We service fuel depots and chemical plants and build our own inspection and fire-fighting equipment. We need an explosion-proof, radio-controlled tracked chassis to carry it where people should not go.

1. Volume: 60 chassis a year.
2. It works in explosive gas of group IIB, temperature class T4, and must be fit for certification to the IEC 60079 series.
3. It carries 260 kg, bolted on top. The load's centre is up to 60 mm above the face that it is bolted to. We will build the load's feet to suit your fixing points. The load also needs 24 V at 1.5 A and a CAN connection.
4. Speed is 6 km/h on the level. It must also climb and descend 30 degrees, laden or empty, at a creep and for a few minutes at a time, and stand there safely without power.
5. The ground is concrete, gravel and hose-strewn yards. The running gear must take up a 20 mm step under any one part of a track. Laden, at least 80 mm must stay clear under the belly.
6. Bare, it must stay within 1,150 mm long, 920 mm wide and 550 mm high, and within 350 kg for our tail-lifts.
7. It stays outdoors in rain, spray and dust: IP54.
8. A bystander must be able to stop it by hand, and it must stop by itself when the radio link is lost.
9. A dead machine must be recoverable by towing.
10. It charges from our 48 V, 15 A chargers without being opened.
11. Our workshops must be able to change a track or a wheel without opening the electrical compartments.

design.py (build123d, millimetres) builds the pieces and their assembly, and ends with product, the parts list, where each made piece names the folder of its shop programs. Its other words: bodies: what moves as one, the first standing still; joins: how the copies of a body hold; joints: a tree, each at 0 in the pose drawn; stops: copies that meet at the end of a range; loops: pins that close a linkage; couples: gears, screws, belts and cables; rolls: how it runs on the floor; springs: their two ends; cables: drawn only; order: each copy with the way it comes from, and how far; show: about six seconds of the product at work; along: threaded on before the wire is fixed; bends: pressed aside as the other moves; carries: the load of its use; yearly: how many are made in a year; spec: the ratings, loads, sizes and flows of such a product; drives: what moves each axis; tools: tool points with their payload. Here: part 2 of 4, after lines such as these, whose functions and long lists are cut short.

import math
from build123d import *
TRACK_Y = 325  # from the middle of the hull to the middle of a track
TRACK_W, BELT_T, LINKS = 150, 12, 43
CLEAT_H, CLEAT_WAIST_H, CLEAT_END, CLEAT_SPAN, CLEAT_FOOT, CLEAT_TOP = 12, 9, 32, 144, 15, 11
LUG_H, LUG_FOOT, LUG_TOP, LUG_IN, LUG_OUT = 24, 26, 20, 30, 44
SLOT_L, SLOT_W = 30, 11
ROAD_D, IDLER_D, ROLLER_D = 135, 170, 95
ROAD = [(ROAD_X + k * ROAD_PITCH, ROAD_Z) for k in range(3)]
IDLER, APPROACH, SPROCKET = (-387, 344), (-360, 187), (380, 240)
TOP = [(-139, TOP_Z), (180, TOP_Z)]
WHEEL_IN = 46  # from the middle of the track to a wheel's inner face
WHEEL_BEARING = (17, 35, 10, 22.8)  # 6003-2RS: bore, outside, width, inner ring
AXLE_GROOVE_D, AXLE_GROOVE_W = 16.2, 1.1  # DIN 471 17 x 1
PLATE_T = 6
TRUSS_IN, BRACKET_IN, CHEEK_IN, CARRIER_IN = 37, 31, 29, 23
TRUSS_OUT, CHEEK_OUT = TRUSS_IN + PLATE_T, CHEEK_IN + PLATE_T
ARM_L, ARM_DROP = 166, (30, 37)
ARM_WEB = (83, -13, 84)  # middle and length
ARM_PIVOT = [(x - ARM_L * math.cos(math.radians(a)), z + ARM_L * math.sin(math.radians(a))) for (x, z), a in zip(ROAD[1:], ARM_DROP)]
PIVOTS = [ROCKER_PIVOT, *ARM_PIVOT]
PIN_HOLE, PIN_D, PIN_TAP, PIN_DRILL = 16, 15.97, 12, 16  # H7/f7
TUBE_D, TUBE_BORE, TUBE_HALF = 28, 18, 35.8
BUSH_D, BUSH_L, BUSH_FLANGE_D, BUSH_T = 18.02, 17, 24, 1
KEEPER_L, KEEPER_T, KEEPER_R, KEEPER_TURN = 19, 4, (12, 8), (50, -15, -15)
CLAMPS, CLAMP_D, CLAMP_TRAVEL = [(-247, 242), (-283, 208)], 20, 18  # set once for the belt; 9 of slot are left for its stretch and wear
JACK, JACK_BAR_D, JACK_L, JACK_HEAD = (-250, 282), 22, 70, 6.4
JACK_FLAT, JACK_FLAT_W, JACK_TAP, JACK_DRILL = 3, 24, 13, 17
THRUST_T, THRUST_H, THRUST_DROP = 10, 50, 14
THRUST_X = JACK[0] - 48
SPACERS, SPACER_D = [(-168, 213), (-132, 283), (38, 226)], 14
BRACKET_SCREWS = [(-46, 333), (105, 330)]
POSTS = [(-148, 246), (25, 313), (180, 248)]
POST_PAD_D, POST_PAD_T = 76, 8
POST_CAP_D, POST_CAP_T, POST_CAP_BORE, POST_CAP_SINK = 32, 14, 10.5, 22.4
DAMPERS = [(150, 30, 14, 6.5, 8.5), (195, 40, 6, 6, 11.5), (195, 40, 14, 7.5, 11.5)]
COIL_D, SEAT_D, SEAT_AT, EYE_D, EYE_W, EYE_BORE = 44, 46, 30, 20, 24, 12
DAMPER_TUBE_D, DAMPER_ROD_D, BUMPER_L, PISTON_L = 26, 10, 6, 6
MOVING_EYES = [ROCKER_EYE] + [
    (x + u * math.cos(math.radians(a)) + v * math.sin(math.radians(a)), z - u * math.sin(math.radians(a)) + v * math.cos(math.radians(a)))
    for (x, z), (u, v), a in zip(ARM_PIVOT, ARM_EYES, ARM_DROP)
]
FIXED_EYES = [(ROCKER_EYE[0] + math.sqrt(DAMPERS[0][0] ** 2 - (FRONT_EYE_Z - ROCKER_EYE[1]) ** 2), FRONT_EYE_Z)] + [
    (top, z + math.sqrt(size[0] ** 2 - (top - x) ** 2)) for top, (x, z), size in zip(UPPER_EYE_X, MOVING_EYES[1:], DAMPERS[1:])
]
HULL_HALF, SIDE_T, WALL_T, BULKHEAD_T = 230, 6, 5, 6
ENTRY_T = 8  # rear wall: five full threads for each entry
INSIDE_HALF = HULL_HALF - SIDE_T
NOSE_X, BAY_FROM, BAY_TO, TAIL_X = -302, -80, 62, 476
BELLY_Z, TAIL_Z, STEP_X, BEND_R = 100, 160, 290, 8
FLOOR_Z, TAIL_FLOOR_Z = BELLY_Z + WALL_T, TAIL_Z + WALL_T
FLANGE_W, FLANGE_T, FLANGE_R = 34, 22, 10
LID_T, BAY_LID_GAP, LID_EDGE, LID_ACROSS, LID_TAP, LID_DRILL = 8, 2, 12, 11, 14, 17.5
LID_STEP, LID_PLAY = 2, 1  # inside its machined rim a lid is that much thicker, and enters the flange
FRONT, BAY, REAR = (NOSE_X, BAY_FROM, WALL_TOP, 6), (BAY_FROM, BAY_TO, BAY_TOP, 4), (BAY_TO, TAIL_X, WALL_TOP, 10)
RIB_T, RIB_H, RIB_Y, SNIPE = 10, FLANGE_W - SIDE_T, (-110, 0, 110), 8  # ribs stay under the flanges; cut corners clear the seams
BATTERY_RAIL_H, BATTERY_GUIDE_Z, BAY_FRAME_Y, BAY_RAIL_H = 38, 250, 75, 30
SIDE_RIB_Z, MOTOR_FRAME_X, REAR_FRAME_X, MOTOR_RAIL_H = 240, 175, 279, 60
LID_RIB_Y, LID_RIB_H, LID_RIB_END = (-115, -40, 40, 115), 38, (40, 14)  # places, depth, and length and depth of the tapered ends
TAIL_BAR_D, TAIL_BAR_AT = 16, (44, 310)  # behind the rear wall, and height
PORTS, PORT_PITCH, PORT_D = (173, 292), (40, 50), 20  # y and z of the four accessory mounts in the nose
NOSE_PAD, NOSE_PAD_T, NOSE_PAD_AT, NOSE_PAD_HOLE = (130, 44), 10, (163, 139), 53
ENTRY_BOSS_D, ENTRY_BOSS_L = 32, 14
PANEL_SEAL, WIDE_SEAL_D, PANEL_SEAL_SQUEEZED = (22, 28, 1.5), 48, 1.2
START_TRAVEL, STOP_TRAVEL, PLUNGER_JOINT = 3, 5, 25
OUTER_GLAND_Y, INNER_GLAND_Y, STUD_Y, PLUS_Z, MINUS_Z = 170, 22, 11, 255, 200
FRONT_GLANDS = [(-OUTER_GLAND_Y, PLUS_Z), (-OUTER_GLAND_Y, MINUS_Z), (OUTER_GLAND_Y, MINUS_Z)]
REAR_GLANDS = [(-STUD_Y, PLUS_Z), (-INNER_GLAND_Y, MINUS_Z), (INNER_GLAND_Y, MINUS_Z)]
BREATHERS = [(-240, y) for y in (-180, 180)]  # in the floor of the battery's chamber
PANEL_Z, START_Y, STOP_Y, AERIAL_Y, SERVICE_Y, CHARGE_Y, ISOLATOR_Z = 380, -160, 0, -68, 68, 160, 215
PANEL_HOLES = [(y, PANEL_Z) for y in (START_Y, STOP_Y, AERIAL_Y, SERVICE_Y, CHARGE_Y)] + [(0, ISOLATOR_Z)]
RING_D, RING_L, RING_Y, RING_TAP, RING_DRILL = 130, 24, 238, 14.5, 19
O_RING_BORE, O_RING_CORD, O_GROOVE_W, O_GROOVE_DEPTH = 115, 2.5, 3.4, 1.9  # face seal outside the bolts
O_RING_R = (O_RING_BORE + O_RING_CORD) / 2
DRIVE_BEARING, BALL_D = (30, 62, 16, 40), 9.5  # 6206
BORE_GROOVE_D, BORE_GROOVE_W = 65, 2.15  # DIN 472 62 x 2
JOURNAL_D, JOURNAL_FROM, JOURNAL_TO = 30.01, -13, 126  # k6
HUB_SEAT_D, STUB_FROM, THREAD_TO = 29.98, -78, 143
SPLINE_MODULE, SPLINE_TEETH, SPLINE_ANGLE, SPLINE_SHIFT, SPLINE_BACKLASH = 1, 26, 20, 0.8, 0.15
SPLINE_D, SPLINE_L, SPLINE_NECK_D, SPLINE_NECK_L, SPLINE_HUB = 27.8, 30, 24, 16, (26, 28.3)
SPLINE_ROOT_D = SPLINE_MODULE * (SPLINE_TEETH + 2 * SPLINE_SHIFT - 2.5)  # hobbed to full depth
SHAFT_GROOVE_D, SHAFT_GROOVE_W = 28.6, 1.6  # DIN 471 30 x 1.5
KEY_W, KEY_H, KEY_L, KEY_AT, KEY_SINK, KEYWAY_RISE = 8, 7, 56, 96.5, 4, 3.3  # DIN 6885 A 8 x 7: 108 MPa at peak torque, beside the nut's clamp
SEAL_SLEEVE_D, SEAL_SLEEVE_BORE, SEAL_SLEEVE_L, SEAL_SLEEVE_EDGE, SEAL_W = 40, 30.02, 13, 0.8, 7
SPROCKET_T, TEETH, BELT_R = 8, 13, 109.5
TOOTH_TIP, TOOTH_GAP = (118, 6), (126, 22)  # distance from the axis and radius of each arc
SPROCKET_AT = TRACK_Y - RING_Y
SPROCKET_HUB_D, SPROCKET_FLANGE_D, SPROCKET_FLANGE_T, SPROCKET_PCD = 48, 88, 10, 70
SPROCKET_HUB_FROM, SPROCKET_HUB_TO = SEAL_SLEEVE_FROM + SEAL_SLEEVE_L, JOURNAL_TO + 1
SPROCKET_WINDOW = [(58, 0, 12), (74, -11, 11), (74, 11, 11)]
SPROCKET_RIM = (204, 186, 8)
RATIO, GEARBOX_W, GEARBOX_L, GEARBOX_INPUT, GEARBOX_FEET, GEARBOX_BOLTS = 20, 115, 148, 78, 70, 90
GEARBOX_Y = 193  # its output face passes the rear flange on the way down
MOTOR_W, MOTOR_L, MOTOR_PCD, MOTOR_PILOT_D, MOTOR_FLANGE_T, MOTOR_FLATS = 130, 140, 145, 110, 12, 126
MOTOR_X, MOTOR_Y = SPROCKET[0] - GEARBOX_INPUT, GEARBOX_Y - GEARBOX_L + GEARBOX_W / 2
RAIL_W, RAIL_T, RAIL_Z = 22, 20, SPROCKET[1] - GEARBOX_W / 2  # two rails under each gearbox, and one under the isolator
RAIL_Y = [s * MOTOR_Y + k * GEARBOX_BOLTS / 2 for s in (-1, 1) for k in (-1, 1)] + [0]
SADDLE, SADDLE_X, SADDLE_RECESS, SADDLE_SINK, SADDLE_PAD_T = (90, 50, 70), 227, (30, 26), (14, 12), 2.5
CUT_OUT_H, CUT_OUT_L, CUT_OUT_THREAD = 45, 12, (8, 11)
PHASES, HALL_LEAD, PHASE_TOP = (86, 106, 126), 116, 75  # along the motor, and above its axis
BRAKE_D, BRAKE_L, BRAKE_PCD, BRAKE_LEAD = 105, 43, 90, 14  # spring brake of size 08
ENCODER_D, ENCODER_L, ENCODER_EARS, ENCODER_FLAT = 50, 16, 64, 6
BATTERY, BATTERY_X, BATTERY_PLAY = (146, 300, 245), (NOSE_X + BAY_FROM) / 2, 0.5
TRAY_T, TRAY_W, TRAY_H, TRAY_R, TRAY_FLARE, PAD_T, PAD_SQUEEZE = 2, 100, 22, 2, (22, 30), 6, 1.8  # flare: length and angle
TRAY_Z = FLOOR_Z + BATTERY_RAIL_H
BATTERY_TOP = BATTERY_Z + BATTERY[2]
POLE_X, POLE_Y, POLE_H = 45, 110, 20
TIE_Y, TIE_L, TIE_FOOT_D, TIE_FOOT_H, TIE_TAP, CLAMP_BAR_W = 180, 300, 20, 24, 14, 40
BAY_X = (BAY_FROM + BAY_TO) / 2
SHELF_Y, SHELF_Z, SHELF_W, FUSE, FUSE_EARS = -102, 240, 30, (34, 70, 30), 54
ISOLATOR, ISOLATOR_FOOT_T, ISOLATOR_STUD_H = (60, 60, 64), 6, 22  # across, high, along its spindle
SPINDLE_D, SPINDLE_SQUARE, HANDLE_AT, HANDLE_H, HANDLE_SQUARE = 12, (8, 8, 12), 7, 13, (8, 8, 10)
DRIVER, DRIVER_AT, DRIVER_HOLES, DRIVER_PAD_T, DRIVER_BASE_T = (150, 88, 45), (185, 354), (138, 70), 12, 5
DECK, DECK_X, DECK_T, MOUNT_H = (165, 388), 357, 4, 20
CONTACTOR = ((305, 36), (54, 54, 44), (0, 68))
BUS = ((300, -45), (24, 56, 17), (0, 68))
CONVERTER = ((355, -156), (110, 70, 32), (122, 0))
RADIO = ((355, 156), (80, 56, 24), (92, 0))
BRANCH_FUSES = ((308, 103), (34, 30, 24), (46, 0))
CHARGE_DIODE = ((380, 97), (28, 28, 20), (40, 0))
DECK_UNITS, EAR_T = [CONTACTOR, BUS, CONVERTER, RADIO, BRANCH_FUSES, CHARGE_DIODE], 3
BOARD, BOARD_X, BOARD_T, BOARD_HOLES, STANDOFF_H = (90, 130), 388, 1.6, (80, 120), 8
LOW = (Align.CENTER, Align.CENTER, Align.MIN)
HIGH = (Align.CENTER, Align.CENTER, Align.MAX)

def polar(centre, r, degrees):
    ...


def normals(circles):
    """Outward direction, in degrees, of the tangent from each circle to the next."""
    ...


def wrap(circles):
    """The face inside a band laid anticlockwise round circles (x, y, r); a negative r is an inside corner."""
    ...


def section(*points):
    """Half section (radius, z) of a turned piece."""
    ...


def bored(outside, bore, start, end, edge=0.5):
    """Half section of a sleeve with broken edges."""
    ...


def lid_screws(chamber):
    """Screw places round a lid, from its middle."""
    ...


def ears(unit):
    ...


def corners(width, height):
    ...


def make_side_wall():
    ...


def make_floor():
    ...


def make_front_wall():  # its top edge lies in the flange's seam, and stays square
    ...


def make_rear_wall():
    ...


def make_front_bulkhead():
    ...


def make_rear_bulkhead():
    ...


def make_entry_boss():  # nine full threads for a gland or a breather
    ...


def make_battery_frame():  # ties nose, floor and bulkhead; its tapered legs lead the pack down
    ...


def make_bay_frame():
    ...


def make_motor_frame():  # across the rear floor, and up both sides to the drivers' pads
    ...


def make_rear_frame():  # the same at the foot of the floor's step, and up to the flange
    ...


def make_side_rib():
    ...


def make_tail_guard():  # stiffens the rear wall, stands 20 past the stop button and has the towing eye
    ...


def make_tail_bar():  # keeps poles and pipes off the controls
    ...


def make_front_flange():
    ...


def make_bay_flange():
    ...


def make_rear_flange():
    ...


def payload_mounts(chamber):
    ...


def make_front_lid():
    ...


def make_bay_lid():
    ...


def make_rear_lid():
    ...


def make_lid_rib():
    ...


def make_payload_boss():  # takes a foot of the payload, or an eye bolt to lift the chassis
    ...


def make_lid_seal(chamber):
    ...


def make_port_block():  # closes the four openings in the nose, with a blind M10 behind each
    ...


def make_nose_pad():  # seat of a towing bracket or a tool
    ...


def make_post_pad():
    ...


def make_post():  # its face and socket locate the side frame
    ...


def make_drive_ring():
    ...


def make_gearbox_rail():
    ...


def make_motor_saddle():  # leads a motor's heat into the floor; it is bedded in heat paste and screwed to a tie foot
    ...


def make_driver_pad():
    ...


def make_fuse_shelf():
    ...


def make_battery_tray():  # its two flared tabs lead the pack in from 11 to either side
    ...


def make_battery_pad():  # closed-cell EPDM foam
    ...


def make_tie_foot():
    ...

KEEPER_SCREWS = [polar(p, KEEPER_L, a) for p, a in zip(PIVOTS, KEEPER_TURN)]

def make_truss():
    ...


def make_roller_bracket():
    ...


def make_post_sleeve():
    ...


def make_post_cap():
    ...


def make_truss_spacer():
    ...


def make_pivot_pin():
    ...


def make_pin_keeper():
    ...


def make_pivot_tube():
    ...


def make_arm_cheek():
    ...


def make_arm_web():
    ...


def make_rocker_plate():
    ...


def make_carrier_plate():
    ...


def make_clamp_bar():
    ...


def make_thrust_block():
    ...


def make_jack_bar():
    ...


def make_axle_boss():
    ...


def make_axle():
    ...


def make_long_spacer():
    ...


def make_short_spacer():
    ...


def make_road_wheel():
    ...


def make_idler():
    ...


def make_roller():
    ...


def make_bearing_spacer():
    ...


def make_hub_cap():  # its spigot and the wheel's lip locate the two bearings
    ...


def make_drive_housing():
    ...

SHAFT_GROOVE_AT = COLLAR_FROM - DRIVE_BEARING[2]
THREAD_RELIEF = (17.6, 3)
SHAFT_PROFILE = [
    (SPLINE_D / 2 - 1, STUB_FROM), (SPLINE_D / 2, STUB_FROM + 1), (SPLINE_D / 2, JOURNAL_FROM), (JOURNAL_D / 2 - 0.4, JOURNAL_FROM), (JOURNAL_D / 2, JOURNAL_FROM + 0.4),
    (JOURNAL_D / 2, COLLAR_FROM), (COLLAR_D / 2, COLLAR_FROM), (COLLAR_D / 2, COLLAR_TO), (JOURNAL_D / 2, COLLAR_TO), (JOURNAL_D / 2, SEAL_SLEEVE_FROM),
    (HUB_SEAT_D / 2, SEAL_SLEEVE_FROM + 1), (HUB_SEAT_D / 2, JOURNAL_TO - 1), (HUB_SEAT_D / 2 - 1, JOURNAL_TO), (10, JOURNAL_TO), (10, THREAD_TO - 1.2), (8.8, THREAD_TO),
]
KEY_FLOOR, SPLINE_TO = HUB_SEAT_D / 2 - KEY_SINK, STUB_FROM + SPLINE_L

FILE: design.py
def spline(root, tip, backlash):
    """Section of the involute spline between two diameters."""
    pitch_r, angle = SPLINE_MODULE * SPLINE_TEETH / 2, math.radians(SPLINE_ANGLE)
    thickness = SPLINE_MODULE * (math.pi / 2 + 2 * SPLINE_SHIFT * math.tan(angle)) - backlash

    def flank(tooth, side, d):
        slope = math.acos(2 * pitch_r * math.cos(angle) / d)
        half = thickness / 2 / pitch_r + math.tan(angle) - angle - math.tan(slope) + slope
        return polar((0, 0), d / 2, 360 * tooth / SPLINE_TEETH + side * math.degrees(half))

    with BuildSketch() as teeth:
        with BuildLine():
            for k in range(SPLINE_TEETH):
                for side in (-1, 1):
                    ThreePointArc(*[flank(k, side, d) for d in (root, (root + tip) / 2, tip)])
                RadiusArc(flank(k, -1, tip), flank(k, 1, tip), -tip / 2)
                RadiusArc(flank(k, 1, root), flank(k + 1, -1, root), -root / 2)
        make_face()
    return teeth.sketch


def make_drive_shaft():  # ends in M20 x 1.5
    grooves = ((SHAFT_GROOVE_D, SHAFT_GROOVE_AT - SHAFT_GROOVE_W, SHAFT_GROOVE_W), (THREAD_RELIEF[0], JOURNAL_TO, THREAD_RELIEF[1]), (SPLINE_NECK_D, SPLINE_TO, SPLINE_NECK_L))
    with BuildPart() as shaft:
        revolve(section((0, STUB_FROM), *SHAFT_PROFILE, (0, THREAD_TO)), Axis.Z)
        with BuildSketch(Plane.XZ):
            for d, start, width in grooves:
                with Locations((d / 2, start)):
                    Rectangle(3, width, align=Align.MIN)
        revolve(axis=Axis.Z, mode=Mode.SUBTRACT)
        with BuildSketch(Plane.XY.offset(STUB_FROM)):
            Circle(SPLINE_D)
            add(spline(SPLINE_ROOT_D, SPLINE_D + 0.5, SPLINE_BACKLASH), mode=Mode.SUBTRACT)
        extrude(amount=SPLINE_L, mode=Mode.SUBTRACT)
        with BuildSketch(Plane.YZ.offset(KEY_FLOOR)):
            with Locations((0, KEY_AT)):
                SlotOverall(KEY_L, KEY_W, rotation=90)
        extrude(amount=KEY_H, mode=Mode.SUBTRACT)
    return shaft.part


def make_seal_sleeve():
    with BuildPart() as sleeve:
        revolve(bored(SEAL_SLEEVE_D, SEAL_SLEEVE_BORE, 0, SEAL_SLEEVE_L, SEAL_SLEEVE_EDGE), Axis.Z)
    return sleeve.part


SPROCKET_SEAT = SPROCKET_AT - SPROCKET_T / 2
SPROCKET_HUB_PROFILE = [
    (SPROCKET_HUB_D / 2, SPROCKET_HUB_FROM), (SPROCKET_HUB_D / 2, SPROCKET_SEAT - SPROCKET_FLANGE_T), (SPROCKET_FLANGE_D / 2, SPROCKET_SEAT - SPROCKET_FLANGE_T),
    (SPROCKET_FLANGE_D / 2, SPROCKET_SEAT), (SPROCKET_HUB_D / 2, SPROCKET_SEAT), (SPROCKET_HUB_D / 2, SPROCKET_HUB_TO - 1), (SPROCKET_HUB_D / 2 - 1, SPROCKET_HUB_TO),
]


def make_sprocket_hub():
    r = DRIVE_BEARING[0] / 2
    with BuildPart() as hub:
        revolve(section(*SPROCKET_HUB_PROFILE, (r + 0.5, SPROCKET_HUB_TO), (r, SPROCKET_HUB_TO - 0.5), (r, SPROCKET_HUB_FROM + 0.5), (r + 0.5, SPROCKET_HUB_FROM)), Axis.Z)
        Box(r + KEYWAY_RISE, KEY_W, 2 * SPROCKET_HUB_TO, align=(Align.MIN, Align.CENTER, Align.MIN), mode=Mode.SUBTRACT)
        with PolarLocations(SPROCKET_PCD / 2, 6):
            Hole(8 / 2)  # M8
    return hub.part


def make_sprocket():
    step = 360 / TEETH
    outline = [c for k in range(TEETH) for c in ((*polar((0, 0), TOOTH_TIP[0], k * step), TOOTH_TIP[1]), (*polar((0, 0), TOOTH_GAP[0], (k + 0.5) * step), -TOOTH_GAP[1]))]
    with BuildPart() as sprocket:
        with BuildSketch():
            add(wrap(outline))
            Circle((SPROCKET_HUB_D + 0.2) / 2, mode=Mode.SUBTRACT)
            with PolarLocations(0, 6, 30):
                add(wrap(SPROCKET_WINDOW), mode=Mode.SUBTRACT)
            with PolarLocations(SPROCKET_PCD / 2, 6):
                Circle(8.5 / 2, mode=Mode.SUBTRACT)
        extrude(amount=SPROCKET_T / 2, both=True)
    return sprocket.part


def make_sprocket_rim():
    with BuildPart() as rim:
        with BuildSketch():
            Circle(SPROCKET_RIM[0] / 2)
            Circle(SPROCKET_RIM[1] / 2, mode=Mode.SUBTRACT)
        extrude(amount=SPROCKET_RIM[2])
    return rim.part


# ================================================================ bought: track and dampers
def track_circles(offset):
    wheels = [(SPROCKET, BELT_R), (TOP[1], ROLLER_D / 2), (TOP[0], ROLLER_D / 2), (IDLER, IDLER_D / 2), (APPROACH, ROLLER_D / 2), (ROAD[0], ROAD_D / 2), (ROAD[2], ROAD_D / 2)]
    return [(*centre, r + offset) for centre, r in wheels]


def track_places(shift):
    """One place a pitch on the cord line, with y outward; the first lies shift pitches past the sprocket's rearmost tooth."""
    circles = track_circles(BELT_T / 2)
    out = normals(circles)
    runs = []
    for k, (c, after) in enumerate(zip(circles, circles[1:] + circles[:1])):
        runs.append((c, out[k - 1], math.radians((out[k] - out[k - 1]) % 360) * c[2], True))
        runs.append((c, out[k], math.dist(polar(c, c[2], out[k]), polar(after, after[2], out[k])), False))
    total = sum(run[2] for run in runs)
    start = math.radians(-out[-1] % 360) * circles[0][2]
    places = []
    for link in range(LINKS):
        s = (start + (link + shift) * total / LINKS) % total
        for c, normal, length, curved in runs:
            if s <= length:
                normal += math.degrees(s / c[2]) * curved
                places.append(Location((*polar(polar(c, c[2], normal), s * (not curved), normal + 90), 0), (0, 0, normal - 90)))
                break
            s -= length
    return places


def make_track():
    face = BELT_T / 2
    with BuildPart() as tread:  # one cleat with its two guide lugs
        with BuildSketch():
            Polygon((-CLEAT_FOOT / 2, -3), (CLEAT_FOOT / 2, -3), (CLEAT_TOP / 2, face + CLEAT_H), (-CLEAT_TOP / 2, face + CLEAT_H), align=None)
        extrude(amount=CLEAT_SPAN / 2, both=True)
        with Locations((0, face + CLEAT_WAIST_H)):
            Box(CLEAT_FOOT, CLEAT_H, CLEAT_SPAN - 2 * CLEAT_END, align=(Align.CENTER, Align.MIN, Align.CENTER), mode=Mode.SUBTRACT)
        with BuildSketch(Plane.XY.offset(LUG_IN), Plane.XY.offset(-LUG_OUT)):
            Polygon((-LUG_TOP / 2, -face - LUG_H), (LUG_TOP / 2, -face - LUG_H), (LUG_FOOT / 2, 0), (-LUG_FOOT / 2, 0), align=None)
        extrude(amount=LUG_OUT - LUG_IN)
        with BuildSketch():  # the steel core's bar, which lies in the sprocket's gaps
            Circle(BELT_R + face - TOOTH_GAP[0] + TOOTH_GAP[1])
            split(bisect_by=Plane.XZ)
        extrude(amount=LUG_IN, both=True)
    with BuildPart() as track:
        with BuildSketch():
            add(wrap(track_circles(BELT_T)))
            add(wrap(track_circles(0)), mode=Mode.SUBTRACT)
        extrude(amount=TRACK_W / 2, both=True)
        with Locations(*track_places(0)):
            Box(SLOT_L, 2 * BELT_T, SLOT_W, mode=Mode.SUBTRACT)
        with Locations(*track_places(0.5)):
            add(tread.part)
    return track.part


def damper_eye():
    """An eye across x, with its neck and spring seat along z."""
    with BuildPart() as eye:
        Cylinder(EYE_D / 2, EYE_W, rotation=(0, 90, 0))
        revolve(section((0, 6), (7, 6), (9, SEAT_AT - 12), (SEAT_D / 2, SEAT_AT - 5), (SEAT_D / 2, SEAT_AT), (0, SEAT_AT)), Axis.Z)
        Cylinder(EYE_BORE / 2, EYE_W, rotation=(0, 90, 0), mode=Mode.SUBTRACT)
    return eye.part


def make_damper_body(size):
    end = size[0] - SEAT_AT - BUMPER_L - size[1]
    with BuildPart() as body:
        add(damper_eye())
        with Locations((0, 0, SEAT_AT)):  # the bore runs on into the seat
            Cylinder(DAMPER_TUBE_D / 2 - 3, 4, align=HIGH, mode=Mode.SUBTRACT)
        revolve(section((DAMPER_TUBE_D / 2, SEAT_AT), (DAMPER_TUBE_D / 2, end), (DAMPER_ROD_D / 2 + 0.05, end), (DAMPER_ROD_D / 2 + 0.05, end - PISTON_L),
                        (DAMPER_TUBE_D / 2 - 3, end - PISTON_L), (DAMPER_TUBE_D / 2 - 3, SEAT_AT)), Axis.Z)
    return body.part


def make_damper_rod(size):  # the bumper ends the bump travel, the piston the droop
    top = SEAT_AT + BUMPER_L
    piston, r = top + size[1] + PISTON_L + size[2], DAMPER_TUBE_D / 2 - 3.05
    with BuildPart() as rod:
        add(damper_eye())
        revolve(section((0, SEAT_AT), (12, SEAT_AT), (12, top), (DAMPER_ROD_D / 2, top), (DAMPER_ROD_D / 2, piston), (r, piston), (r, piston + PISTON_L), (0, piston + PISTON_L)), Axis.Z)
    return rod.part


def make_damper_coil(size):
    length, wire, turns = size[0] - 2 * SEAT_AT, size[3], size[4]
    with BuildPart() as coil:
        with BuildLine():
            path = Helix((length - wire) / turns, length - wire, (COIL_D - wire) / 2, (0, 0, wire / 2))
        with BuildSketch(Plane(path @ 0, z_dir=path % 0)):
            Circle(wire / 2)
        sweep(is_frenet=True)
    return coil.part


# ================================================================ bought: drive units
GEARBOX_MIDDLE = GEARBOX_W / 2 - GEARBOX_L
INPUT_PLANE = Plane((-GEARBOX_INPUT, 0, GEARBOX_MIDDLE), x_dir=(0, 0, 1), z_dir=(-1, 0, 0))


def make_gearbox_case():
    with BuildPart() as case:
        Cylinder(50, GEARBOX_L - GEARBOX_W + 1, align=HIGH)
        with BuildSketch(Plane.XY.offset(GEARBOX_MIDDLE)):
            RectangleRounded(GEARBOX_W, GEARBOX_W, 4)
        extrude(amount=GEARBOX_W / 2, both=True)
        with BuildSketch(INPUT_PLANE):
            RectangleRounded(MOTOR_W, MOTOR_W, 8)
        extrude(amount=-18)
        with Locations(INPUT_PLANE):
            Cylinder(50, GEARBOX_INPUT - GEARBOX_W / 2 + 1, align=HIGH)
            Cylinder(MOTOR_PILOT_D / 2, 5, align=HIGH, mode=Mode.SUBTRACT)
            Cylinder(20.1, GEARBOX_INPUT, align=HIGH, mode=Mode.SUBTRACT)
            with Locations((0, 0, -20)):  # the input bearing
                Cylinder(26.1, 12, align=HIGH, mode=Mode.SUBTRACT)
            with PolarLocations(MOTOR_PCD / 2, 4, 45):
                Cylinder(8 / 2, 18, align=HIGH, mode=Mode.SUBTRACT)
        revolve(section((0, 0), (20.1, 0), (20.1, -14), (38, -14), (38, -133), (20.1, -133), (20.1, -143), (0, -143)), Axis.Z, mode=Mode.SUBTRACT)
        with Locations(*[(x, 0, GEARBOX_MIDDLE + z) for x, z in corners(GEARBOX_BOLTS, GEARBOX_BOLTS)]):
            Cylinder(9 / 2, GEARBOX_W, rotation=(90, 0, 0), mode=Mode.SUBTRACT)
        with Locations(*[Location((x, k * GEARBOX_W / 2, GEARBOX_MIDDLE), (-90 * k, 0, 0)) for k in (-1, 1) for x in (-GEARBOX_FEET / 2, GEARBOX_FEET / 2)]):
            Cylinder(6 / 2, 20, align=HIGH, mode=Mode.SUBTRACT)
    return case.part


def make_gearbox_output():  # hollow shaft, planet carrier and crown wheel
    with BuildPart() as quill:
        revolve(section((SPLINE_HUB[1] / 2 + 0.5, 0), (20, 0), (20, -14.1), (36, -14.1), (36, -42), (20, -42), (20, -57), (36, -57), (36, -63), (28, -69), (20, -69), (20, -142.8),
                        (0, -142.8), (0, -36), (SPLINE_HUB[0] / 2, -36), (SPLINE_HUB[0] / 2, -2)), Axis.Z)
        extrude(spline(SPLINE_HUB[0] - 0.5, SPLINE_HUB[1], 0), amount=36, dir=(0, 0, -1), mode=Mode.SUBTRACT)
    return quill.part


def make_gearbox_input():  # on the motor's axis
    with BuildPart() as pinion:
        revolve(section((11, -6), (20, -6), (20, -20.1), (26, -20.1), (26, -31.9), (20, -31.9), (20, -50), (14, 21 - GEARBOX_INPUT), (0, 21 - GEARBOX_INPUT), (0, -48), (11, -48)), Axis.Z)
        Box(6, 13.8, 47, align=(Align.CENTER, Align.MIN, Align.MAX), mode=Mode.SUBTRACT)
    return pinion.part


def make_motor_stator():
    with BuildPart() as stator:
        Cylinder(MOTOR_PILOT_D / 2 - 0.02, 4, align=HIGH)
        with BuildSketch():
            RectangleRounded(MOTOR_W, MOTOR_W, 8)
            with PolarLocations(MOTOR_PCD / 2, 4, 45):
                Circle(9 / 2, mode=Mode.SUBTRACT)
        extrude(amount=MOTOR_FLANGE_T)
        with BuildSketch(Plane.XY.offset(MOTOR_FLANGE_T)):
            RegularPolygon(MOTOR_FLATS / 2, 8, major_radius=False, rotation=22.5)
        extrude(amount=MOTOR_L - MOTOR_FLANGE_T)
        with Locations((0, PHASE_TOP, PHASES[1])):  # terminal box
            Box(36, 14, 54, align=(Align.CENTER, Align.MAX, Align.CENTER))
        revolve(section((0, -4), (11.05, -4), (11.05, 16), (36, 16), (36, MOTOR_L - 18), (7.05, MOTOR_L - 18), (7.05, MOTOR_L), (0, MOTOR_L)), Axis.Z, mode=Mode.SUBTRACT)
        with Locations((0, 0, MOTOR_L)):
            with PolarLocations(BRAKE_PCD / 2, 3, 30):
                Cylinder(5 / 2, 15, align=HIGH, mode=Mode.SUBTRACT)
    return stator.part


def make_motor_rotor():  # sold with a key at each end
    end = MOTOR_L + BRAKE_L + ENCODER_L - 3
    with BuildPart() as rotor:
        revolve(section((0, -45), (10.99, -45), (10.99, 16.2), (35, 16.2), (35, MOTOR_L - 18.2), (6.99, MOTOR_L - 18.2), (6.99, end), (0, end)), Axis.Z)
        with Locations((0, 0, -26)):
            Box(6, 13.5, 32, align=(Align.CENTER, Align.MIN, Align.CENTER))
        with Locations((0, 0, MOTOR_L + 10)):
            Box(5, 9, 16, align=(Align.CENTER, Align.MIN, Align.CENTER))
        with Locations((0, ENCODER_FLAT, MOTOR_L + BRAKE_L)):  # the flat that drives the encoder
            Box(14, 2, ENCODER_L, align=(Align.CENTER, Align.MIN, Align.MIN), mode=Mode.SUBTRACT)
    return rotor.part


def make_brake_body():  # coil, armature plate and three spacer sleeves, drawn released
    with BuildPart() as body:
        revolve(bored(BRAKE_D, 42, 9.2, BRAKE_L, 1), Axis.Z)
        with Locations(Location((0, BRAKE_D / 2 - 2, BRAKE_L - BRAKE_LEAD), (-90, 0, 0))):
            Cylinder(5, 8, align=LOW)
        with PolarLocations(BRAKE_PCD / 2, 3, 30):
            Cylinder(9 / 2, 10, align=LOW)
            Hole(5.3 / 2)
        with Locations(*[(k * ENCODER_EARS / 2, 0, BRAKE_L) for k in (-1, 1)]):
            Cylinder(3 / 2, 8, align=HIGH, mode=Mode.SUBTRACT)
    return body.part


def make_brake_disc():
    with BuildPart() as disc:
        revolve(section((7, 0.1), (38.5, 0.1), (38.5, 9.1), (20, 9.1), (20, 20), (7, 20)), Axis.Z)
        Box(5, 9.3, 20, align=(Align.CENTER, Align.MIN, Align.MIN), mode=Mode.SUBTRACT)
    return disc.part


def make_encoder_case():
    with BuildPart() as case:
        with BuildSketch():
            SlotCenterToCenter(ENCODER_EARS, 10)
            with GridLocations(ENCODER_EARS, 0, 2, 1):
                Circle(3.4 / 2, mode=Mode.SUBTRACT)
        extrude(amount=2)
        Cylinder(ENCODER_D / 2, ENCODER_L, align=LOW)
        with Locations((0, ENCODER_D / 2, ENCODER_L / 2)):  # socket
            Box(14, 12, 10)
        revolve(section((0, 0), (10, 0), (10, 2), (21, 2), (21, ENCODER_L - 2), (0, ENCODER_L - 2)), Axis.Z, mode=Mode.SUBTRACT)
    return case.part


def make_encoder_disc():
    with BuildPart() as disc:
        revolve(section((0, 0.5), (9.9, 0.5), (9.9, 2.2), (20, 2.2), (20, 3.2), (9.9, 3.2), (9.9, ENCODER_L - 2.2), (0, ENCODER_L - 2.2)), Axis.Z)
        with BuildSketch():
            Circle(7)
            split(bisect_by=Plane.XZ.offset(-ENCODER_FLAT - 0.01))
        extrude(amount=ENCODER_L, mode=Mode.SUBTRACT)
    return disc.part


def make_inner_ring(size):
    with BuildPart() as ring:
        revolve(bored(size[3], size[0], 0, size[2], 0.3), Axis.Z)
    return ring.part


def make_outer_ring(size):
    with BuildPart() as ring:
        revolve(bored(size[1], size[3] + 0.1, 0, size[2], 0.3), Axis.Z)
    return ring.part


def make_drive_bearing(outer):
    """The inner ring of a 6206 with its balls, or the outer ring with their groove."""
    with BuildPart() as ring:
        add(make_outer_ring(DRIVE_BEARING) if outer else make_inner_ring(DRIVE_BEARING))
        with Locations((0, 0, DRIVE_BEARING[2] / 2)):
            Torus(sum(DRIVE_BEARING[:2]) / 4, BALL_D / 2 + 0.05 * outer, mode=Mode.SUBTRACT if outer else Mode.ADD)
    return ring.part


def make_bush():
    with BuildPart() as bush:
        revolve(section((PIN_HOLE / 2, BUSH_T), (BUSH_FLANGE_D / 2, BUSH_T), (BUSH_FLANGE_D / 2, 0), (BUSH_D / 2, 0), (BUSH_D / 2, 0.6 + BUSH_T - BUSH_L),
                        (BUSH_D / 2 - 0.2, BUSH_T - BUSH_L), (PIN_HOLE / 2, BUSH_T - BUSH_L)), Axis.Z)
    return bush.part


def make_circlip(groove, thickness, width, lug):  # DIN 471
    r = groove / 2
    with BuildPart() as ring:
        with BuildSketch():
            with Locations((0, 0.2 * width)):
                Circle(r + 0.8 * width)
            Rectangle(2.6 * lug, r + lug, align=(Align.CENTER, Align.MAX))
            Circle(r + lug, mode=Mode.INTERSECT)
            Circle(r, mode=Mode.SUBTRACT)
            Rectangle(0.85 * lug, 2 * r, align=(Align.CENTER, Align.MAX), mode=Mode.SUBTRACT)
        extrude(amount=thickness)
    return ring.part


def make_bore_circlip():  # DIN 472 62 x 2
    r, width, lug = BORE_GROOVE_D / 2, 5.5, 7.3
    with BuildPart() as ring:
        with BuildSketch():
            Circle(r)
            with Locations((0, -0.2 * width)):
                Circle(r - 0.8 * width, mode=Mode.SUBTRACT)
            with Locations((0, lug - r)):
                Rectangle(3.6 * lug, lug, align=(Align.CENTER, Align.MAX))
            Circle(r, mode=Mode.INTERSECT)
            Rectangle(2 * lug, r, align=(Align.CENTER, Align.MAX), mode=Mode.SUBTRACT)
        extrude(amount=2)
    return ring.part


def make_shaft_seal():  # DIN 3760 AS 40 x 62 x 7, its spring side at z = 0
    a, b = SEAL_SLEEVE_D / 2, DRIVE_BEARING[1] / 2
    with BuildPart() as seal:
        revolve(section((a, 2), (a + 2, 0.5), (a + 2.5, 5), (b - 3, 5), (b - 3, 0), (b - 0.6, 0), (b, 0.7), (b, SEAL_W), (a + 1.5, SEAL_W), (a, SEAL_W - 0.5), (a + 1.3, 5)), Axis.Z)
    return seal.part


def make_o_ring():
    with BuildPart() as ring:
        Torus(O_RING_R, O_RING_CORD / 2)
    return ring.part


def make_key():
    with BuildPart() as key:
        with BuildSketch():
            SlotOverall(KEY_L, KEY_W)
        extrude(amount=KEY_H)
    return key.part


# ================================================================ bought: electrics
def make_battery():
    with BuildPart() as pack:
        with BuildSketch():
            RectangleRounded(*BATTERY[:2], 6)
        extrude(amount=BATTERY[2])
        with Locations(*[(x, y, BATTERY[2]) for x, y in ((POLE_X, -POLE_Y), (-POLE_X, -POLE_Y), (POLE_X, POLE_Y))]):  # two poles and the CAN socket
            Box(22, 24, POLE_H, align=LOW)
        with Locations(*[(0, k * BATTERY[1] / 2, BATTERY[2] - 35) for k in (-1, 1)]):  # finger grips
            Box(90, 36, 26, mode=Mode.SUBTRACT)
    return pack.part


def cased_unit(size, holes):
    """A case with a flat ear for each of its two screws."""
    with BuildPart() as case:
        with BuildSketch():
            SlotCenterToCenter(max(holes), 12, rotation=90 * (holes[1] > 0))
            with Locations(*ears(((0, 0), size, holes))):
                Circle(4.5 / 2, mode=Mode.SUBTRACT)
        extrude(amount=EAR_T)
        with BuildSketch():
            RectangleRounded(*size[:2], 4)
        extrude(amount=size[2])
    return case.part


POLE_GAP = 14


def make_contactor():
    with BuildPart() as contactor:
        add(cased_unit(*CONTACTOR[1:]))
        for y, h in ((-POLE_GAP, 14), (POLE_GAP, 25)):  # shrouded studs
            with Locations((0, y, CONTACTOR[1][2])):
                Box(16, 20, h, align=LOW)
    return contactor.part


def make_bus():
    return cased_unit(*BUS[1:])


def make_converter():
    with BuildPart() as converter:
        add(cased_unit(*CONVERTER[1:]))
        with Locations((-12, 0, CONVERTER[1][2])):  # fins
            with GridLocations(0, 9, 1, 7):
                Box(70, 4, 16, mode=Mode.SUBTRACT)
    return converter.part


def make_radio():
    return cased_unit(*RADIO[1:])


def make_branch_fuses():
    return cased_unit(*BRANCH_FUSES[1:])


def make_charge_diode():
    return cased_unit(*CHARGE_DIODE[1:])


def make_saddle_pad():
    with BuildPart() as pad:
        Box(*SADDLE[:2], SADDLE_PAD_T, align=LOW)
    return pad.part


def make_cut_out():
    with BuildPart() as thermostat:
        Cylinder(4 / 2, 6, align=HIGH)
        with BuildSketch():
            RegularPolygon(17 / 2, 6, major_radius=False)
        extrude(amount=4)
        Cylinder(8, CUT_OUT_L, align=LOW)
    return thermostat.part


def make_fuse():
    return cased_unit(FUSE, (FUSE_EARS, 0))


def make_driver():
    with BuildPart() as driver:
        with BuildSketch():
            RectangleRounded(*DRIVER[:2], 4)
            with GridLocations(*DRIVER_HOLES, 2, 2):
                Circle(5.5 / 2, mode=Mode.SUBTRACT)
        extrude(amount=DRIVER_BASE_T)
        with BuildSketch():
            RectangleRounded(DRIVER[0] - 24, DRIVER[1], 4)
        extrude(amount=DRIVER[2])
    return driver.part


def make_gland():
    with BuildPart() as gland:
        revolve(section((5.25, -15), (9.3, -15), (10, -14.3), (10, 0), (11.5, 0), (11.5, 18), (8, 24), (5.25, 24)), Axis.Z)
        with BuildSketch(Plane.XY, Plane.XY.offset(9)):
            RegularPolygon(12, 6, major_radius=False)
            Circle(5.25, mode=Mode.SUBTRACT)
        extrude(amount=6)
    return gland.part


def make_breather():  # a sintered stainless element fills its bore and quenches a flame
    with BuildPart() as breather:
        revolve(section((0, -4), (7.5, -4), (7.5, -12), (9.3, -12), (10, -11.3), (10, 0), (11.5, 0), (11.5, 16), (7.5, 16), (7.5, 14), (0, 14)), Axis.Z)
        with BuildSketch():
            RegularPolygon(12, 6, major_radius=False)
        extrude(amount=8)
    return breather.part


def make_thin_nut(d, flats, height):
    with BuildPart() as nut:
        with BuildSketch():
            RegularPolygon(flats / 2, 6, major_radius=False)
            Circle(d / 2, mode=Mode.SUBTRACT)
        extrude(amount=height)
    return nut.part


PANEL_DEPTH = 36


def panel_part(*front):
    """An M22 barrel behind the panel, and the half section of what stands before it."""
    with BuildPart() as barrel:
        revolve(section((0, -PANEL_DEPTH), (9, -PANEL_DEPTH), (9, -16), (11, -16), (11, 0), *front), Axis.Z)
    return barrel.part


def button_case(travel, seat, *bezel):
    """A barrel with the long, close guide of its plunger, which is the flame joint; the head comes down on the seat."""
    end = seat - PLUNGER_JOINT
    return panel_part(*bezel, (bezel[-1][0], seat), (4.05, seat), (4.05, end), (6.1, end), (6.1, end - 2 - travel), (0, end - 2 - travel))


def plunger(seat, *head):
    end = seat - PLUNGER_JOINT
    with BuildPart() as stem:
        revolve(section((0, end - 2), (6, end - 2), (6, end), (4, end), *head), Axis.Z)
    return stem.part


STOP_SEAT, START_SEAT = 7 - STOP_TRAVEL, -START_TRAVEL


def make_stop_button():
    return button_case(STOP_TRAVEL, STOP_SEAT, (14.75, 0), (14.75, 11), (9.1, 11))


def make_stop_head():
    return plunger(STOP_SEAT, (4, 7), (9, 7), (9, 20), (20, 20), (20, 30), (17, 36), (11, 39), (0, 39))


def make_start_button():
    return button_case(START_TRAVEL, START_SEAT, (14, 0), (14, 1.5), (13, 2.2), (8.5, 2.2))


def make_start_plunger():
    return plunger(START_SEAT, (4, 0), (8.4, 0), (8.4, 2.5), (0, 2.5))


def make_panel_socket():  # with its screw cap on
    return panel_part((14, 0), (14, 4), (11, 4), (11, 6), (13, 6), (13, 18), (12, 19), (0, 19))


def make_aerial():
    return panel_part((24, 0), (24, 12), (20, 18), (0, 20))


ISOLATOR_FACE, ISOLATOR_FOOT = SPROCKET[0] + ISOLATOR[2] / 2, RAIL_Z - ISOLATOR_Z
SPINDLE_L = TAIL_X + PANEL_SEAL_SQUEEZED - ISOLATOR_FACE


def make_isolator():  # it stands on the middle rail, with its socket toward the rear wall
    with BuildPart() as switch:
        with Locations((0, ISOLATOR_FOOT, -ISOLATOR[2] / 2)):
            Box(*ISOLATOR, align=(Align.CENTER, Align.MIN, Align.CENTER))
            Box(RAIL_W, ISOLATOR_FOOT_T, GEARBOX_W, align=(Align.CENTER, Align.MIN, Align.CENTER))
            with Locations(*[(k * STUD_Y, ISOLATOR[1], 0) for k in (-1, 1)]):  # shrouded studs
                Box(18, ISOLATOR_STUD_H, 20, align=(Align.CENTER, Align.MIN, Align.CENTER))
            with Locations(*[(0, 0, k * GEARBOX_BOLTS / 2) for k in (-1, 1)]):
                Cylinder(9 / 2, 2 * ISOLATOR_FOOT_T, rotation=(90, 0, 0), mode=Mode.SUBTRACT)
        with Locations((0, 0, -24)):  # the rotor's cam makes a quarter turn in its half-round chamber
            Cylinder(16.1 / 2, 24, align=LOW, mode=Mode.SUBTRACT)
            Cylinder(17, 6.1, 180, align=None, mode=Mode.SUBTRACT)
    return switch.part


def make_isolator_rotor():
    with BuildPart() as rotor:
        with Locations((0, 0, -24)):
            Cylinder(16 / 2, 24, align=LOW)
            Cylinder(16, 6, 90, align=None)
        Box(SPINDLE_SQUARE[0] + 0.1, SPINDLE_SQUARE[1] + 0.1, SPINDLE_SQUARE[2] + 2, align=HIGH, mode=Mode.SUBTRACT)
    return rotor.part


def make_isolator_bush():  # the spindle's flame joint runs its whole length
    r = SPINDLE_D / 2 + 0.05
    with BuildPart() as bush:
        revolve(section((r, -PANEL_DEPTH), (9, -PANEL_DEPTH), (9, -16), (11, -16), (11, 0), (r, 0)), Axis.Z)
        with BuildSketch():
            RegularPolygon(15, 6, major_radius=False)
            Circle(r, mode=Mode.SUBTRACT)
        extrude(amount=HANDLE_AT - 0.2)
    return bush.part


def make_isolator_spindle():
    with BuildPart() as spindle:
        with Locations((0, 0, 2 - SPINDLE_L)):
            Cylinder(SPINDLE_D / 2, SPINDLE_L - 2 + HANDLE_AT, align=LOW)
            Box(*SPINDLE_SQUARE, align=HIGH)
        with Locations((0, 0, -PANEL_DEPTH - 0.1)):  # the collar that no blast can push out
            Cylinder(9, 3, align=HIGH)
        with Locations((0, 0, HANDLE_AT)):
            Box(*HANDLE_SQUARE, align=LOW)
        with Locations((0, 0, HANDLE_AT + HANDLE_SQUARE[2])):
            Cylinder(4 / 2, 9, align=HIGH, mode=Mode.SUBTRACT)  # M4
    return spindle.part


def make_isolator_handle():
    with BuildPart() as handle:
        with BuildSketch():
            SlotOverall(56, 18, rotation=90)
        extrude(amount=HANDLE_H)
        Box(*HANDLE_SQUARE, align=LOW, mode=Mode.SUBTRACT)
        Hole(4.5 / 2)
    return handle.part


def make_rubber_mount():
    with BuildPart() as mount:
        Cylinder(6 / 2, 18, align=HIGH)
        Cylinder(10, MOUNT_H, align=LOW)
        with Locations((0, 0, MOUNT_H)):
            Cylinder(6 / 2, 7, align=HIGH, mode=Mode.SUBTRACT)
    return mount.part


def make_standoff():
    with BuildPart() as standoff:
        with BuildSketch():
            RegularPolygon(2.75, 6, major_radius=False)
        extrude(amount=STANDOFF_H)
        Cylinder(3 / 2, 6, align=HIGH)
        with Locations((0, 0, STANDOFF_H)):
            Cylinder(3 / 2, 6, align=HIGH, mode=Mode.SUBTRACT)
    return standoff.part


# ================================================================ bought: screws, nuts and washers
def screw(d, length, head, key, depth):
    with BuildPart() as part:
        revolve(section((0, -length), (0.4 * d, -length), (d / 2, 0.1 * d - length), *head), Axis.Z)
        with BuildSketch(Plane.XY.offset(head[-1][1])):
            RegularPolygon(key / 2, 6, major_radius=False)
        extrude(amount=-depth, mode=Mode.SUBTRACT)
    return part.part


def make_cap_screw(d, length):  # ISO 4762
    across, key = {3: (5.5, 2.5), 4: (7, 3), 5: (8.5, 4), 6: (10, 5), 8: (13, 6), 10: (16, 8)}[d]
    return screw(d, length, [(d / 2, 0), (across / 2, 0), (across / 2, 0.9 * d), (across / 2 - 0.1 * d, d), (0, d)], key, 0.55 * d)


def make_button_screw(d, length):  # ISO 7380
    across, key = {4: (7.6, 2.5), 6: (10.5, 4), 8: (14, 5)}[d]
    h = 0.55 * d
    return screw(d, length, [(d / 2, 0), (across / 2, 0), (across / 2, 0.15 * h), (0.42 * across, 0.55 * h), (0.6 * key, h), (0, h)], key, 0.6 * h)

def make_post_screw():  # ISO 10642 M10 x 120
    return screw(10, 120, [(5, -6.2), (11.2, 0), (0, 0)], 6, 4.4)


def make_set_screw():  # ISO 4026 M6 x 8
    return screw(6, 8, [(3, 0), (0, 0)], 3, 3)


def make_payload_plug():  # ISO 4026 M12 x 12
    return screw(12, 12, [(6, 0), (0, 0)], 6, 4.8)


def make_jack_screw():  # ISO 4017 M10
    with BuildPart() as bolt:
        revolve(section((0, -JACK_L), (4.4, -JACK_L), (5, 0.6 - JACK_L), (5, 0), (0, 0)), Axis.Z)
        with BuildSketch():
            RegularPolygon(8, 6, major_radius=False)
        extrude(amount=JACK_HEAD)
    return bolt.part


def make_lock_nut():  # ISO 7040 M8
    d, flats, hexagon, height = 8, 13, 6.8, 9.2
    with BuildPart() as nut:
        add(make_thin_nut(d, flats, hexagon))
        revolve(section((d / 2, hexagon), (0.47 * flats, hexagon), (0.4 * flats, height), (d / 2, height)), Axis.Z)
    return nut.part


def make_washer(bore, outside, thickness):
    with BuildPart() as washer:
        Cylinder(outside / 2, thickness, align=LOW)
        Hole(bore / 2)
    return washer.part


def make_bonded_lip():  # inside the steel ring of a bonded seal, and proud of both its faces
    with BuildPart() as lip:
        revolve(section((5.35, -0.2), (6, -0.2), (6.5, 0), (6.5, 1.5), (6, 1.7), (5.35, 1.7)), Axis.Z)
    return lip.part


def make_tie_rod():
    with BuildPart() as rod:
        Cylinder(8 / 2, TIE_L, align=HIGH)
        chamfer(rod.edges().filter_by(GeomType.CIRCLE), 0.6)
    return rod.part


# ================================================================ places; every list runs from the left side to the right
SIDES = (-1, 1)
CHAMBERS = (FRONT, BAY, REAR)
STATIONS = [  # name, centre, wheel, what carries it
    ("idler", IDLER, "Idler", "rocker"), ("approach roller", APPROACH, "Roller", "rocker"), ("front wheel", ROAD[0], "Road wheel", "rocker"),
    ("middle wheel", ROAD[1], "Road wheel", "middle arm"), ("rear wheel", ROAD[2], "Road wheel", "rear arm"),
    ("front top roller", TOP[0], "Roller", None), ("rear top roller", TOP[1], "Roller", None),
]
SET_SCREW_TURN = (45, 180, -45, -30, -30, 90, 90)


def on_track(side, point=(0, 0), turn=0):
    """In the middle plane of a track; z points to the robot's left."""
    return Location((point[0], side * TRACK_Y, point[1]), (90, 0, turn))


def facing(way, offset):
    """That far from the middle plane toward way x y, with z pointing on."""
    return Rot(90 + 90 * way, 0, 0) * Pos(0, 0, offset)


def both(points, offset):
    """On both faces of both side frames, pointing away from the middle of the track."""
    return [on_track(s, p) * facing(way, offset) for s in SIDES for p in points for way in SIDES]


def outer(points, offset, face=1):
    """On the outer face of both side frames, or with face = -1 on the inner one."""
    return [on_track(s, p) * facing(s * face, offset) for s in SIDES for p in points]


def centred(points):
    return [on_track(s, p) for s in SIDES for p in points]


def pair(place, inside):
    return [place * Pos(0, 0, -way * (inside + PLATE_T / 2)) for way in SIDES]


def on_wall(side, point, y):
    return Location((point[0], side * y, point[1]), (-90 * side, 0, 0))


def across(x, y=0, z=0, way=1):
    """On a plane across the hull, with z along way x x."""
    return Location(Plane((x, y, z), x_dir=(0, way, 0), z_dir=(way, 0, 0)))


def lengthwise(x=0, y=0, z=0):
    """On a plane along the hull, drawn in the hull's x and z."""
    return Location((x, y, z), (90, 0, 0))


def toward(side, start, end):
    """At one eye of a damper, with z toward the other."""
    return on_track(side, start, math.degrees(math.atan2(end[1] - start[1], end[0] - start[0]))) * Rot(0, 90, 0)


def circle(d, count, start=0):
    return [Pos(*polar((0, 0), d / 2, start + 360 * k / count)) for k in range(count)]


def lid_face(chamber):
    return Pos((chamber[0] + chamber[1]) / 2, 0, chamber[2] + FLANGE_T)


ARMS = [on_track(s, p, -a) for s in SIDES for p, a in zip(ARM_PIVOT, ARM_DROP)]
BOSSES = [on_track(s, station[1], a) for s in SIDES for station, a in zip(STATIONS, SET_SCREW_TURN)]
WHEELS = [(station[2], on_track(s, station[1]) * facing(way, WHEEL_IN)) for s in SIDES for station in STATIONS for way in SIDES]
KEEPERS = [on_track(s, p, a) * Pos(0, 0, -s * (TRUSS_OUT + KEEPER_T / 2)) for s in SIDES for p, a in zip(PIVOTS, KEEPER_TURN)]
DRIVES = [on_wall(s, SPROCKET, RING_Y) for s in SIDES]
MOTORS = [across(MOTOR_X, s * MOTOR_Y, SPROCKET[1], -1) for s in SIDES]
DRIVERS = [on_wall(s, DRIVER_AT, INSIDE_HALF - DRIVER_PAD_T) * Rot(180, 0, 0) for s in SIDES]
GEARBOXES = [on_wall(s, SPROCKET, GEARBOX_Y) for s in SIDES]
SADDLES = [Location((SADDLE_X, s * MOTOR_Y, FLOOR_Z), (0, 0, 90 + 90 * s)) for s in SIDES]
BOSS_PROUD = (ENTRY_BOSS_L - BULKHEAD_T) / 2
GLANDS = [across(BAY_FROM + BOSS_PROUD, *p) for p in FRONT_GLANDS] + [across(BAY_TO - BOSS_PROUD, *p, -1) for p in REAR_GLANDS]
VENTS = [Pos(*p, BELLY_Z + ENTRY_BOSS_L) for p in BREATHERS]
PAYLOAD_BOSSES = [lid_face(c) * Pos(*p, LID_T) for c in CHAMBERS for p in payload_mounts(c)]
PANEL = [across(TAIL_X + PANEL_SEAL_SQUEEZED, *p) for p in PANEL_HOLES]
ISOLATOR_AT, OPERATOR_AT = across(ISOLATOR_FACE, 0, ISOLATOR_Z), PANEL[-1]
JACKS = [across(JACK[0], s * TRACK_Y, JACK[1]) for s in SIDES]
TIES = [Pos(BATTERY_X, s * TIE_Y, 0) for s in SIDES]
BAR_Z = BATTERY_TOP + PAD_T - PAD_SQUEEZE

if __name__ == "__main__":
    side_wall, post_pad, post, drive_ring, driver_pad, nose_pad = make_side_wall(), make_post_pad(), make_post(), make_drive_ring(), make_driver_pad(), make_nose_pad()
    truss, bracket, post_sleeve, post_cap, truss_spacer = make_truss(), make_roller_bracket(), make_post_sleeve(), make_post_cap(), make_truss_spacer()
    pin, keeper, tube, bush, cheek, web = make_pivot_pin(), make_pin_keeper(), make_pivot_tube(), make_bush(), make_arm_cheek(), make_arm_web()
    rocker, carrier, clamp_bar, thrust_block, jack_bar = make_rocker_plate(), make_carrier_plate(), make_clamp_bar(), make_thrust_block(), make_jack_bar()
    boss, axle, long_spacer, short_spacer, hub_cap = make_axle_boss(), make_axle(), make_long_spacer(), make_short_spacer(), make_hub_cap()
    road_wheel, idler, roller, track = make_road_wheel(), make_idler(), make_roller(), make_track()
    wheel_inner, wheel_outer, wheel_clip = make_inner_ring(WHEEL_BEARING), make_outer_ring(WHEEL_BEARING), make_circlip(AXLE_GROOVE_D, 1, 2.3, 3.8)
    damper_bodies, damper_rods, coils = [[make(size) for size in DAMPERS] for make in (make_damper_body, make_damper_rod, make_damper_coil)]
    housing, shaft, seal_sleeve, sprocket_hub, sprocket, rim = make_drive_housing(), make_drive_shaft(), make_seal_sleeve(), make_sprocket_hub(), make_sprocket(), make_sprocket_rim()
    drive_inner, drive_outer, drive_clip = make_drive_bearing(False), make_drive_bearing(True), make_circlip(SHAFT_GROOVE_D, 1.5, 3.5, 5)
    gearbox, gearbox_output, gearbox_input, stator, rotor = make_gearbox_case(), make_gearbox_output(), make_gearbox_input(), make_motor_stator(), make_motor_rotor()
    brake, brake_disc, encoder, encoder_disc, driver = make_brake_body(), make_brake_disc(), make_encoder_case(), make_encoder_disc(), make_driver()
    gland, panel_nut, mount, standoff = make_gland(), make_thin_nut(22, 27, 4), make_rubber_mount(), make_standoff()
    battery_pad, tie_foot, set_screw, post_screw = make_battery_pad(), make_tie_foot(), make_set_screw(), make_post_screw()
    cap = {size: make_cap_screw(*size) for size in ((3, 6), (3, 8), (4, 8), (5, 16), (5, 55), (6, 10), (8, 16), (8, 20), (8, 25), (8, 45), (8, 100), (8, 130), (10, 25))}
    button = {size: make_button_screw(*size) for size in ((4, 10), (6, 12), (6, 16), (8, 16), (8, 80))}
    nut_m8, washer_m10, bonded_seal, panel_seal = make_lock_nut(), make_washer(10.5, 20, 2), make_washer(13, 16, 1.5), make_washer(*PANEL_SEAL)
    bonded_lip, bearing_spacer, entry_boss, payload_boss, payload_plug = make_bonded_lip(), make_bearing_spacer(), make_entry_boss(), make_payload_boss(), make_payload_plug()
    battery_frame, bay_frame, side_rib, lid_rib = make_battery_frame(), make_bay_frame(), make_side_rib(), make_lid_rib()
    tail_guard, rail, saddle = make_tail_guard(), make_gearbox_rail(), make_motor_saddle()
    wide_seal, under_flange = make_washer(PANEL_SEAL[0], WIDE_SEAL_D, PANEL_SEAL[2]), Pos(0, 0, -(PANEL_SEAL[2] + PANEL_SEAL_SQUEEZED) / 2)

    assembly = Compound(children=[
        Pos(0, 0, BELLY_Z) * make_floor(),  # Floor-1
        *[on_wall(-1, (0, 0), -s * (HULL_HALF - SIDE_T / 2)) * side_wall for s in SIDES],  # Side wall
        across(NOSE_X) * make_front_wall(),  # Front wall-1
        across(TAIL_X - ENTRY_T) * make_rear_wall(),  # Rear wall-1
        across(BAY_FROM - BULKHEAD_T) * make_front_bulkhead(),  # Front bulkhead-1
        across(BAY_TO) * make_rear_bulkhead(),  # Rear bulkhead-1
        *[place * entry_boss for place in GLANDS + VENTS],  # Entry boss
        *[lengthwise(y=y) * battery_frame for y in RIB_Y],  # Battery frame
        *[lengthwise(y=s * BAY_FRAME_Y) * bay_frame for s in SIDES],  # Bay frame
        across(MOTOR_FRAME_X) * make_motor_frame(),  # Motor frame-1
        across(REAR_FRAME_X) * make_rear_frame(),  # Rear frame-1
        *[Location(((NOSE_X + WALL_T + BAY_FROM - BULKHEAD_T) / 2, s * INSIDE_HALF, SIDE_RIB_Z), (0, 0, 90 + 90 * s)) * side_rib for s in SIDES],  # Side rib
        *[Pos(SPROCKET[0], y, RAIL_Z) * rail for y in RAIL_Y],  # Gearbox rail
        *[lengthwise(TAIL_X, y) * tail_guard for y in RIB_Y[::2]],  # Tail guard
        lengthwise(TAIL_X + TAIL_BAR_AT[0], 0, TAIL_BAR_AT[1]) * make_tail_bar(),  # Tail bar-1
        lid_face(FRONT) * make_front_flange(),  # Front flange-1
        lid_face(BAY) * make_bay_flange(),  # Bay flange-1
        lid_face(REAR) * make_rear_flange(),  # Rear flange-1
        lid_face(FRONT) * make_lid_seal(FRONT),  # Front seal-1
        lid_face(BAY) * make_lid_seal(BAY),  # Bay seal-1
        lid_face(REAR) * make_lid_seal(REAR),  # Rear seal-1
        lid_face(FRONT) * make_front_lid(),  # Front lid-1
        lid_face(BAY) * make_bay_lid(),  # Bay lid-1
        lid_face(REAR) * make_rear_lid(),  # Rear lid-1
        *[lid_face(REAR) * lengthwise(0, y, -LID_STEP) * lid_rib for y in LID_RIB_Y],  # Lid rib
        *[place * payload_boss for place in PAYLOAD_BOSSES],  # Payload boss
        *[place * payload_plug for place in PAYLOAD_BOSSES],  # Payload plug
        *[lid_face(c) * Pos(*p, LID_T) * cap[8, 20] for c in CHAMBERS for p in lid_screws(c)],  # Lid screw
        across(NOSE_X + WALL_T, *PORTS, -1) * make_port_block(),  # Port block-1
        *[across(NOSE_X, s * NOSE_PAD_AT[0], NOSE_PAD_AT[1]) * nose_pad for s in SIDES],  # Nose pad
        *[on_wall(s, p, HULL_HALF) * post_pad for s in SIDES for p in POSTS],  # Post pad
        *[on_wall(s, p, HULL_HALF + POST_PAD_T) * post for s in SIDES for p in POSTS],  # Post
        *[place * drive_ring for place in DRIVES],  # Drive ring
        *[place * driver_pad for place in DRIVERS],  # Driver pad
        Pos(BAY_X, SHELF_Y, SHELF_Z) * make_fuse_shelf(),  # Fuse shelf-1
        Pos(BATTERY_X, 0, TRAY_Z) * make_battery_tray(),  # Battery tray-1
        *[place * tie_foot for place in [tie * Pos(0, 0, FLOOR_Z) for tie in TIES] + SADDLES],  # Tie foot

        *[place * truss for s in SIDES for place in pair(on_track(s), TRUSS_IN)],  # Truss
        *[place * bracket for s in SIDES for place in pair(on_track(s), BRACKET_IN)],  # Roller bracket
        *[place * button[6, 12] for place in both(BRACKET_SCREWS, TRUSS_OUT)],  # Bracket screw
        *[place * truss_spacer for place in centred(SPACERS)],  # Truss spacer
        *[place * button[6, 16] for place in both(SPACERS, TRUSS_OUT)],  # Spacer screw
        *[place * post_sleeve for place in outer(POSTS, 0)],  # Post sleeve
        *[place * post_cap for place in outer(POSTS, TRUSS_OUT + POST_CAP_T)],  # Post cap
        *[place * post_screw for place in outer(POSTS, TRUSS_OUT + POST_CAP_T)],  # Post screw
        *[place * pin for place in outer(PIVOTS, 0)],  # Pivot pin
        *[place * keeper for place in KEEPERS],  # Pin keeper
        *[place * button[6, 12] for place in outer(PIVOTS, TRUSS_OUT + KEEPER_T)],  # Pin screw
        *[place * cap[6, 10] for place in outer(KEEPER_SCREWS, TRUSS_OUT + KEEPER_T)],  # Keeper screw
        *[place * tube for place in centred(PIVOTS)],  # Pivot tube
        *[place * bush for place in both(PIVOTS, TUBE_HALF)],  # Pivot bush
        *[place * cheek for arm in ARMS for place in pair(arm, CHEEK_IN)],  # Arm cheek
        *[arm * Pos(*ARM_WEB[:2]) * Rot(90, 0, 0) * web for arm in ARMS],  # Arm web
        *[place * rocker for s in SIDES for place in pair(on_track(s), CHEEK_IN)],  # Rocker plate
        *[place * carrier for s in SIDES for place in pair(on_track(s), CARRIER_IN)],  # Carrier plate
        *[place * clamp_bar for place in centred(CLAMPS)],  # Clamp bar
        *[place * washer_m10 for place in both(CLAMPS, CHEEK_OUT)],  # Clamp washer
        *[place * cap[10, 25] for place in both(CLAMPS, CHEEK_OUT + 2)],  # Clamp screw
        *[Location((THRUST_X - THRUST_T / 2, s * TRACK_Y, JACK[1] - THRUST_DROP), (0, 90, 0)) * thrust_block for s in SIDES],  # Thrust block
        *[on_track(s, JACK, 180) * jack_bar for s in SIDES],  # Jack bar
        *[place * button[8, 16] for place in both([JACK], CHEEK_OUT)],  # Jack bar screw
        *[place * facing(1, JACK[0] - THRUST_X - JACK_HEAD) * make_jack_screw() for place in JACKS],  # Jack screw
        *[place * facing(1, JACK_BAR_D / 2 - JACK_FLAT) * make_thin_nut(10, 16, 5) for place in JACKS],  # Jack nut

        *[toward(s, FIXED_EYES[0], MOVING_EYES[0]) * damper_bodies[0] for s in SIDES],  # Front damper body
        *[toward(s, MOVING_EYES[0], FIXED_EYES[0]) * damper_rods[0] for s in SIDES],  # Front damper rod
        *[toward(s, FIXED_EYES[0], MOVING_EYES[0]) * Pos(0, 0, SEAT_AT) * coils[0] for s in SIDES],  # Front coil spring
        *[toward(s, FIXED_EYES[1], MOVING_EYES[1]) * damper_bodies[1] for s in SIDES],  # Middle damper body
        *[toward(s, MOVING_EYES[1], FIXED_EYES[1]) * damper_rods[1] for s in SIDES],  # Middle damper rod
        *[toward(s, FIXED_EYES[1], MOVING_EYES[1]) * Pos(0, 0, SEAT_AT) * coils[1] for s in SIDES],  # Middle coil spring
        *[toward(s, FIXED_EYES[2], MOVING_EYES[2]) * damper_bodies[2] for s in SIDES],  # Rear damper body
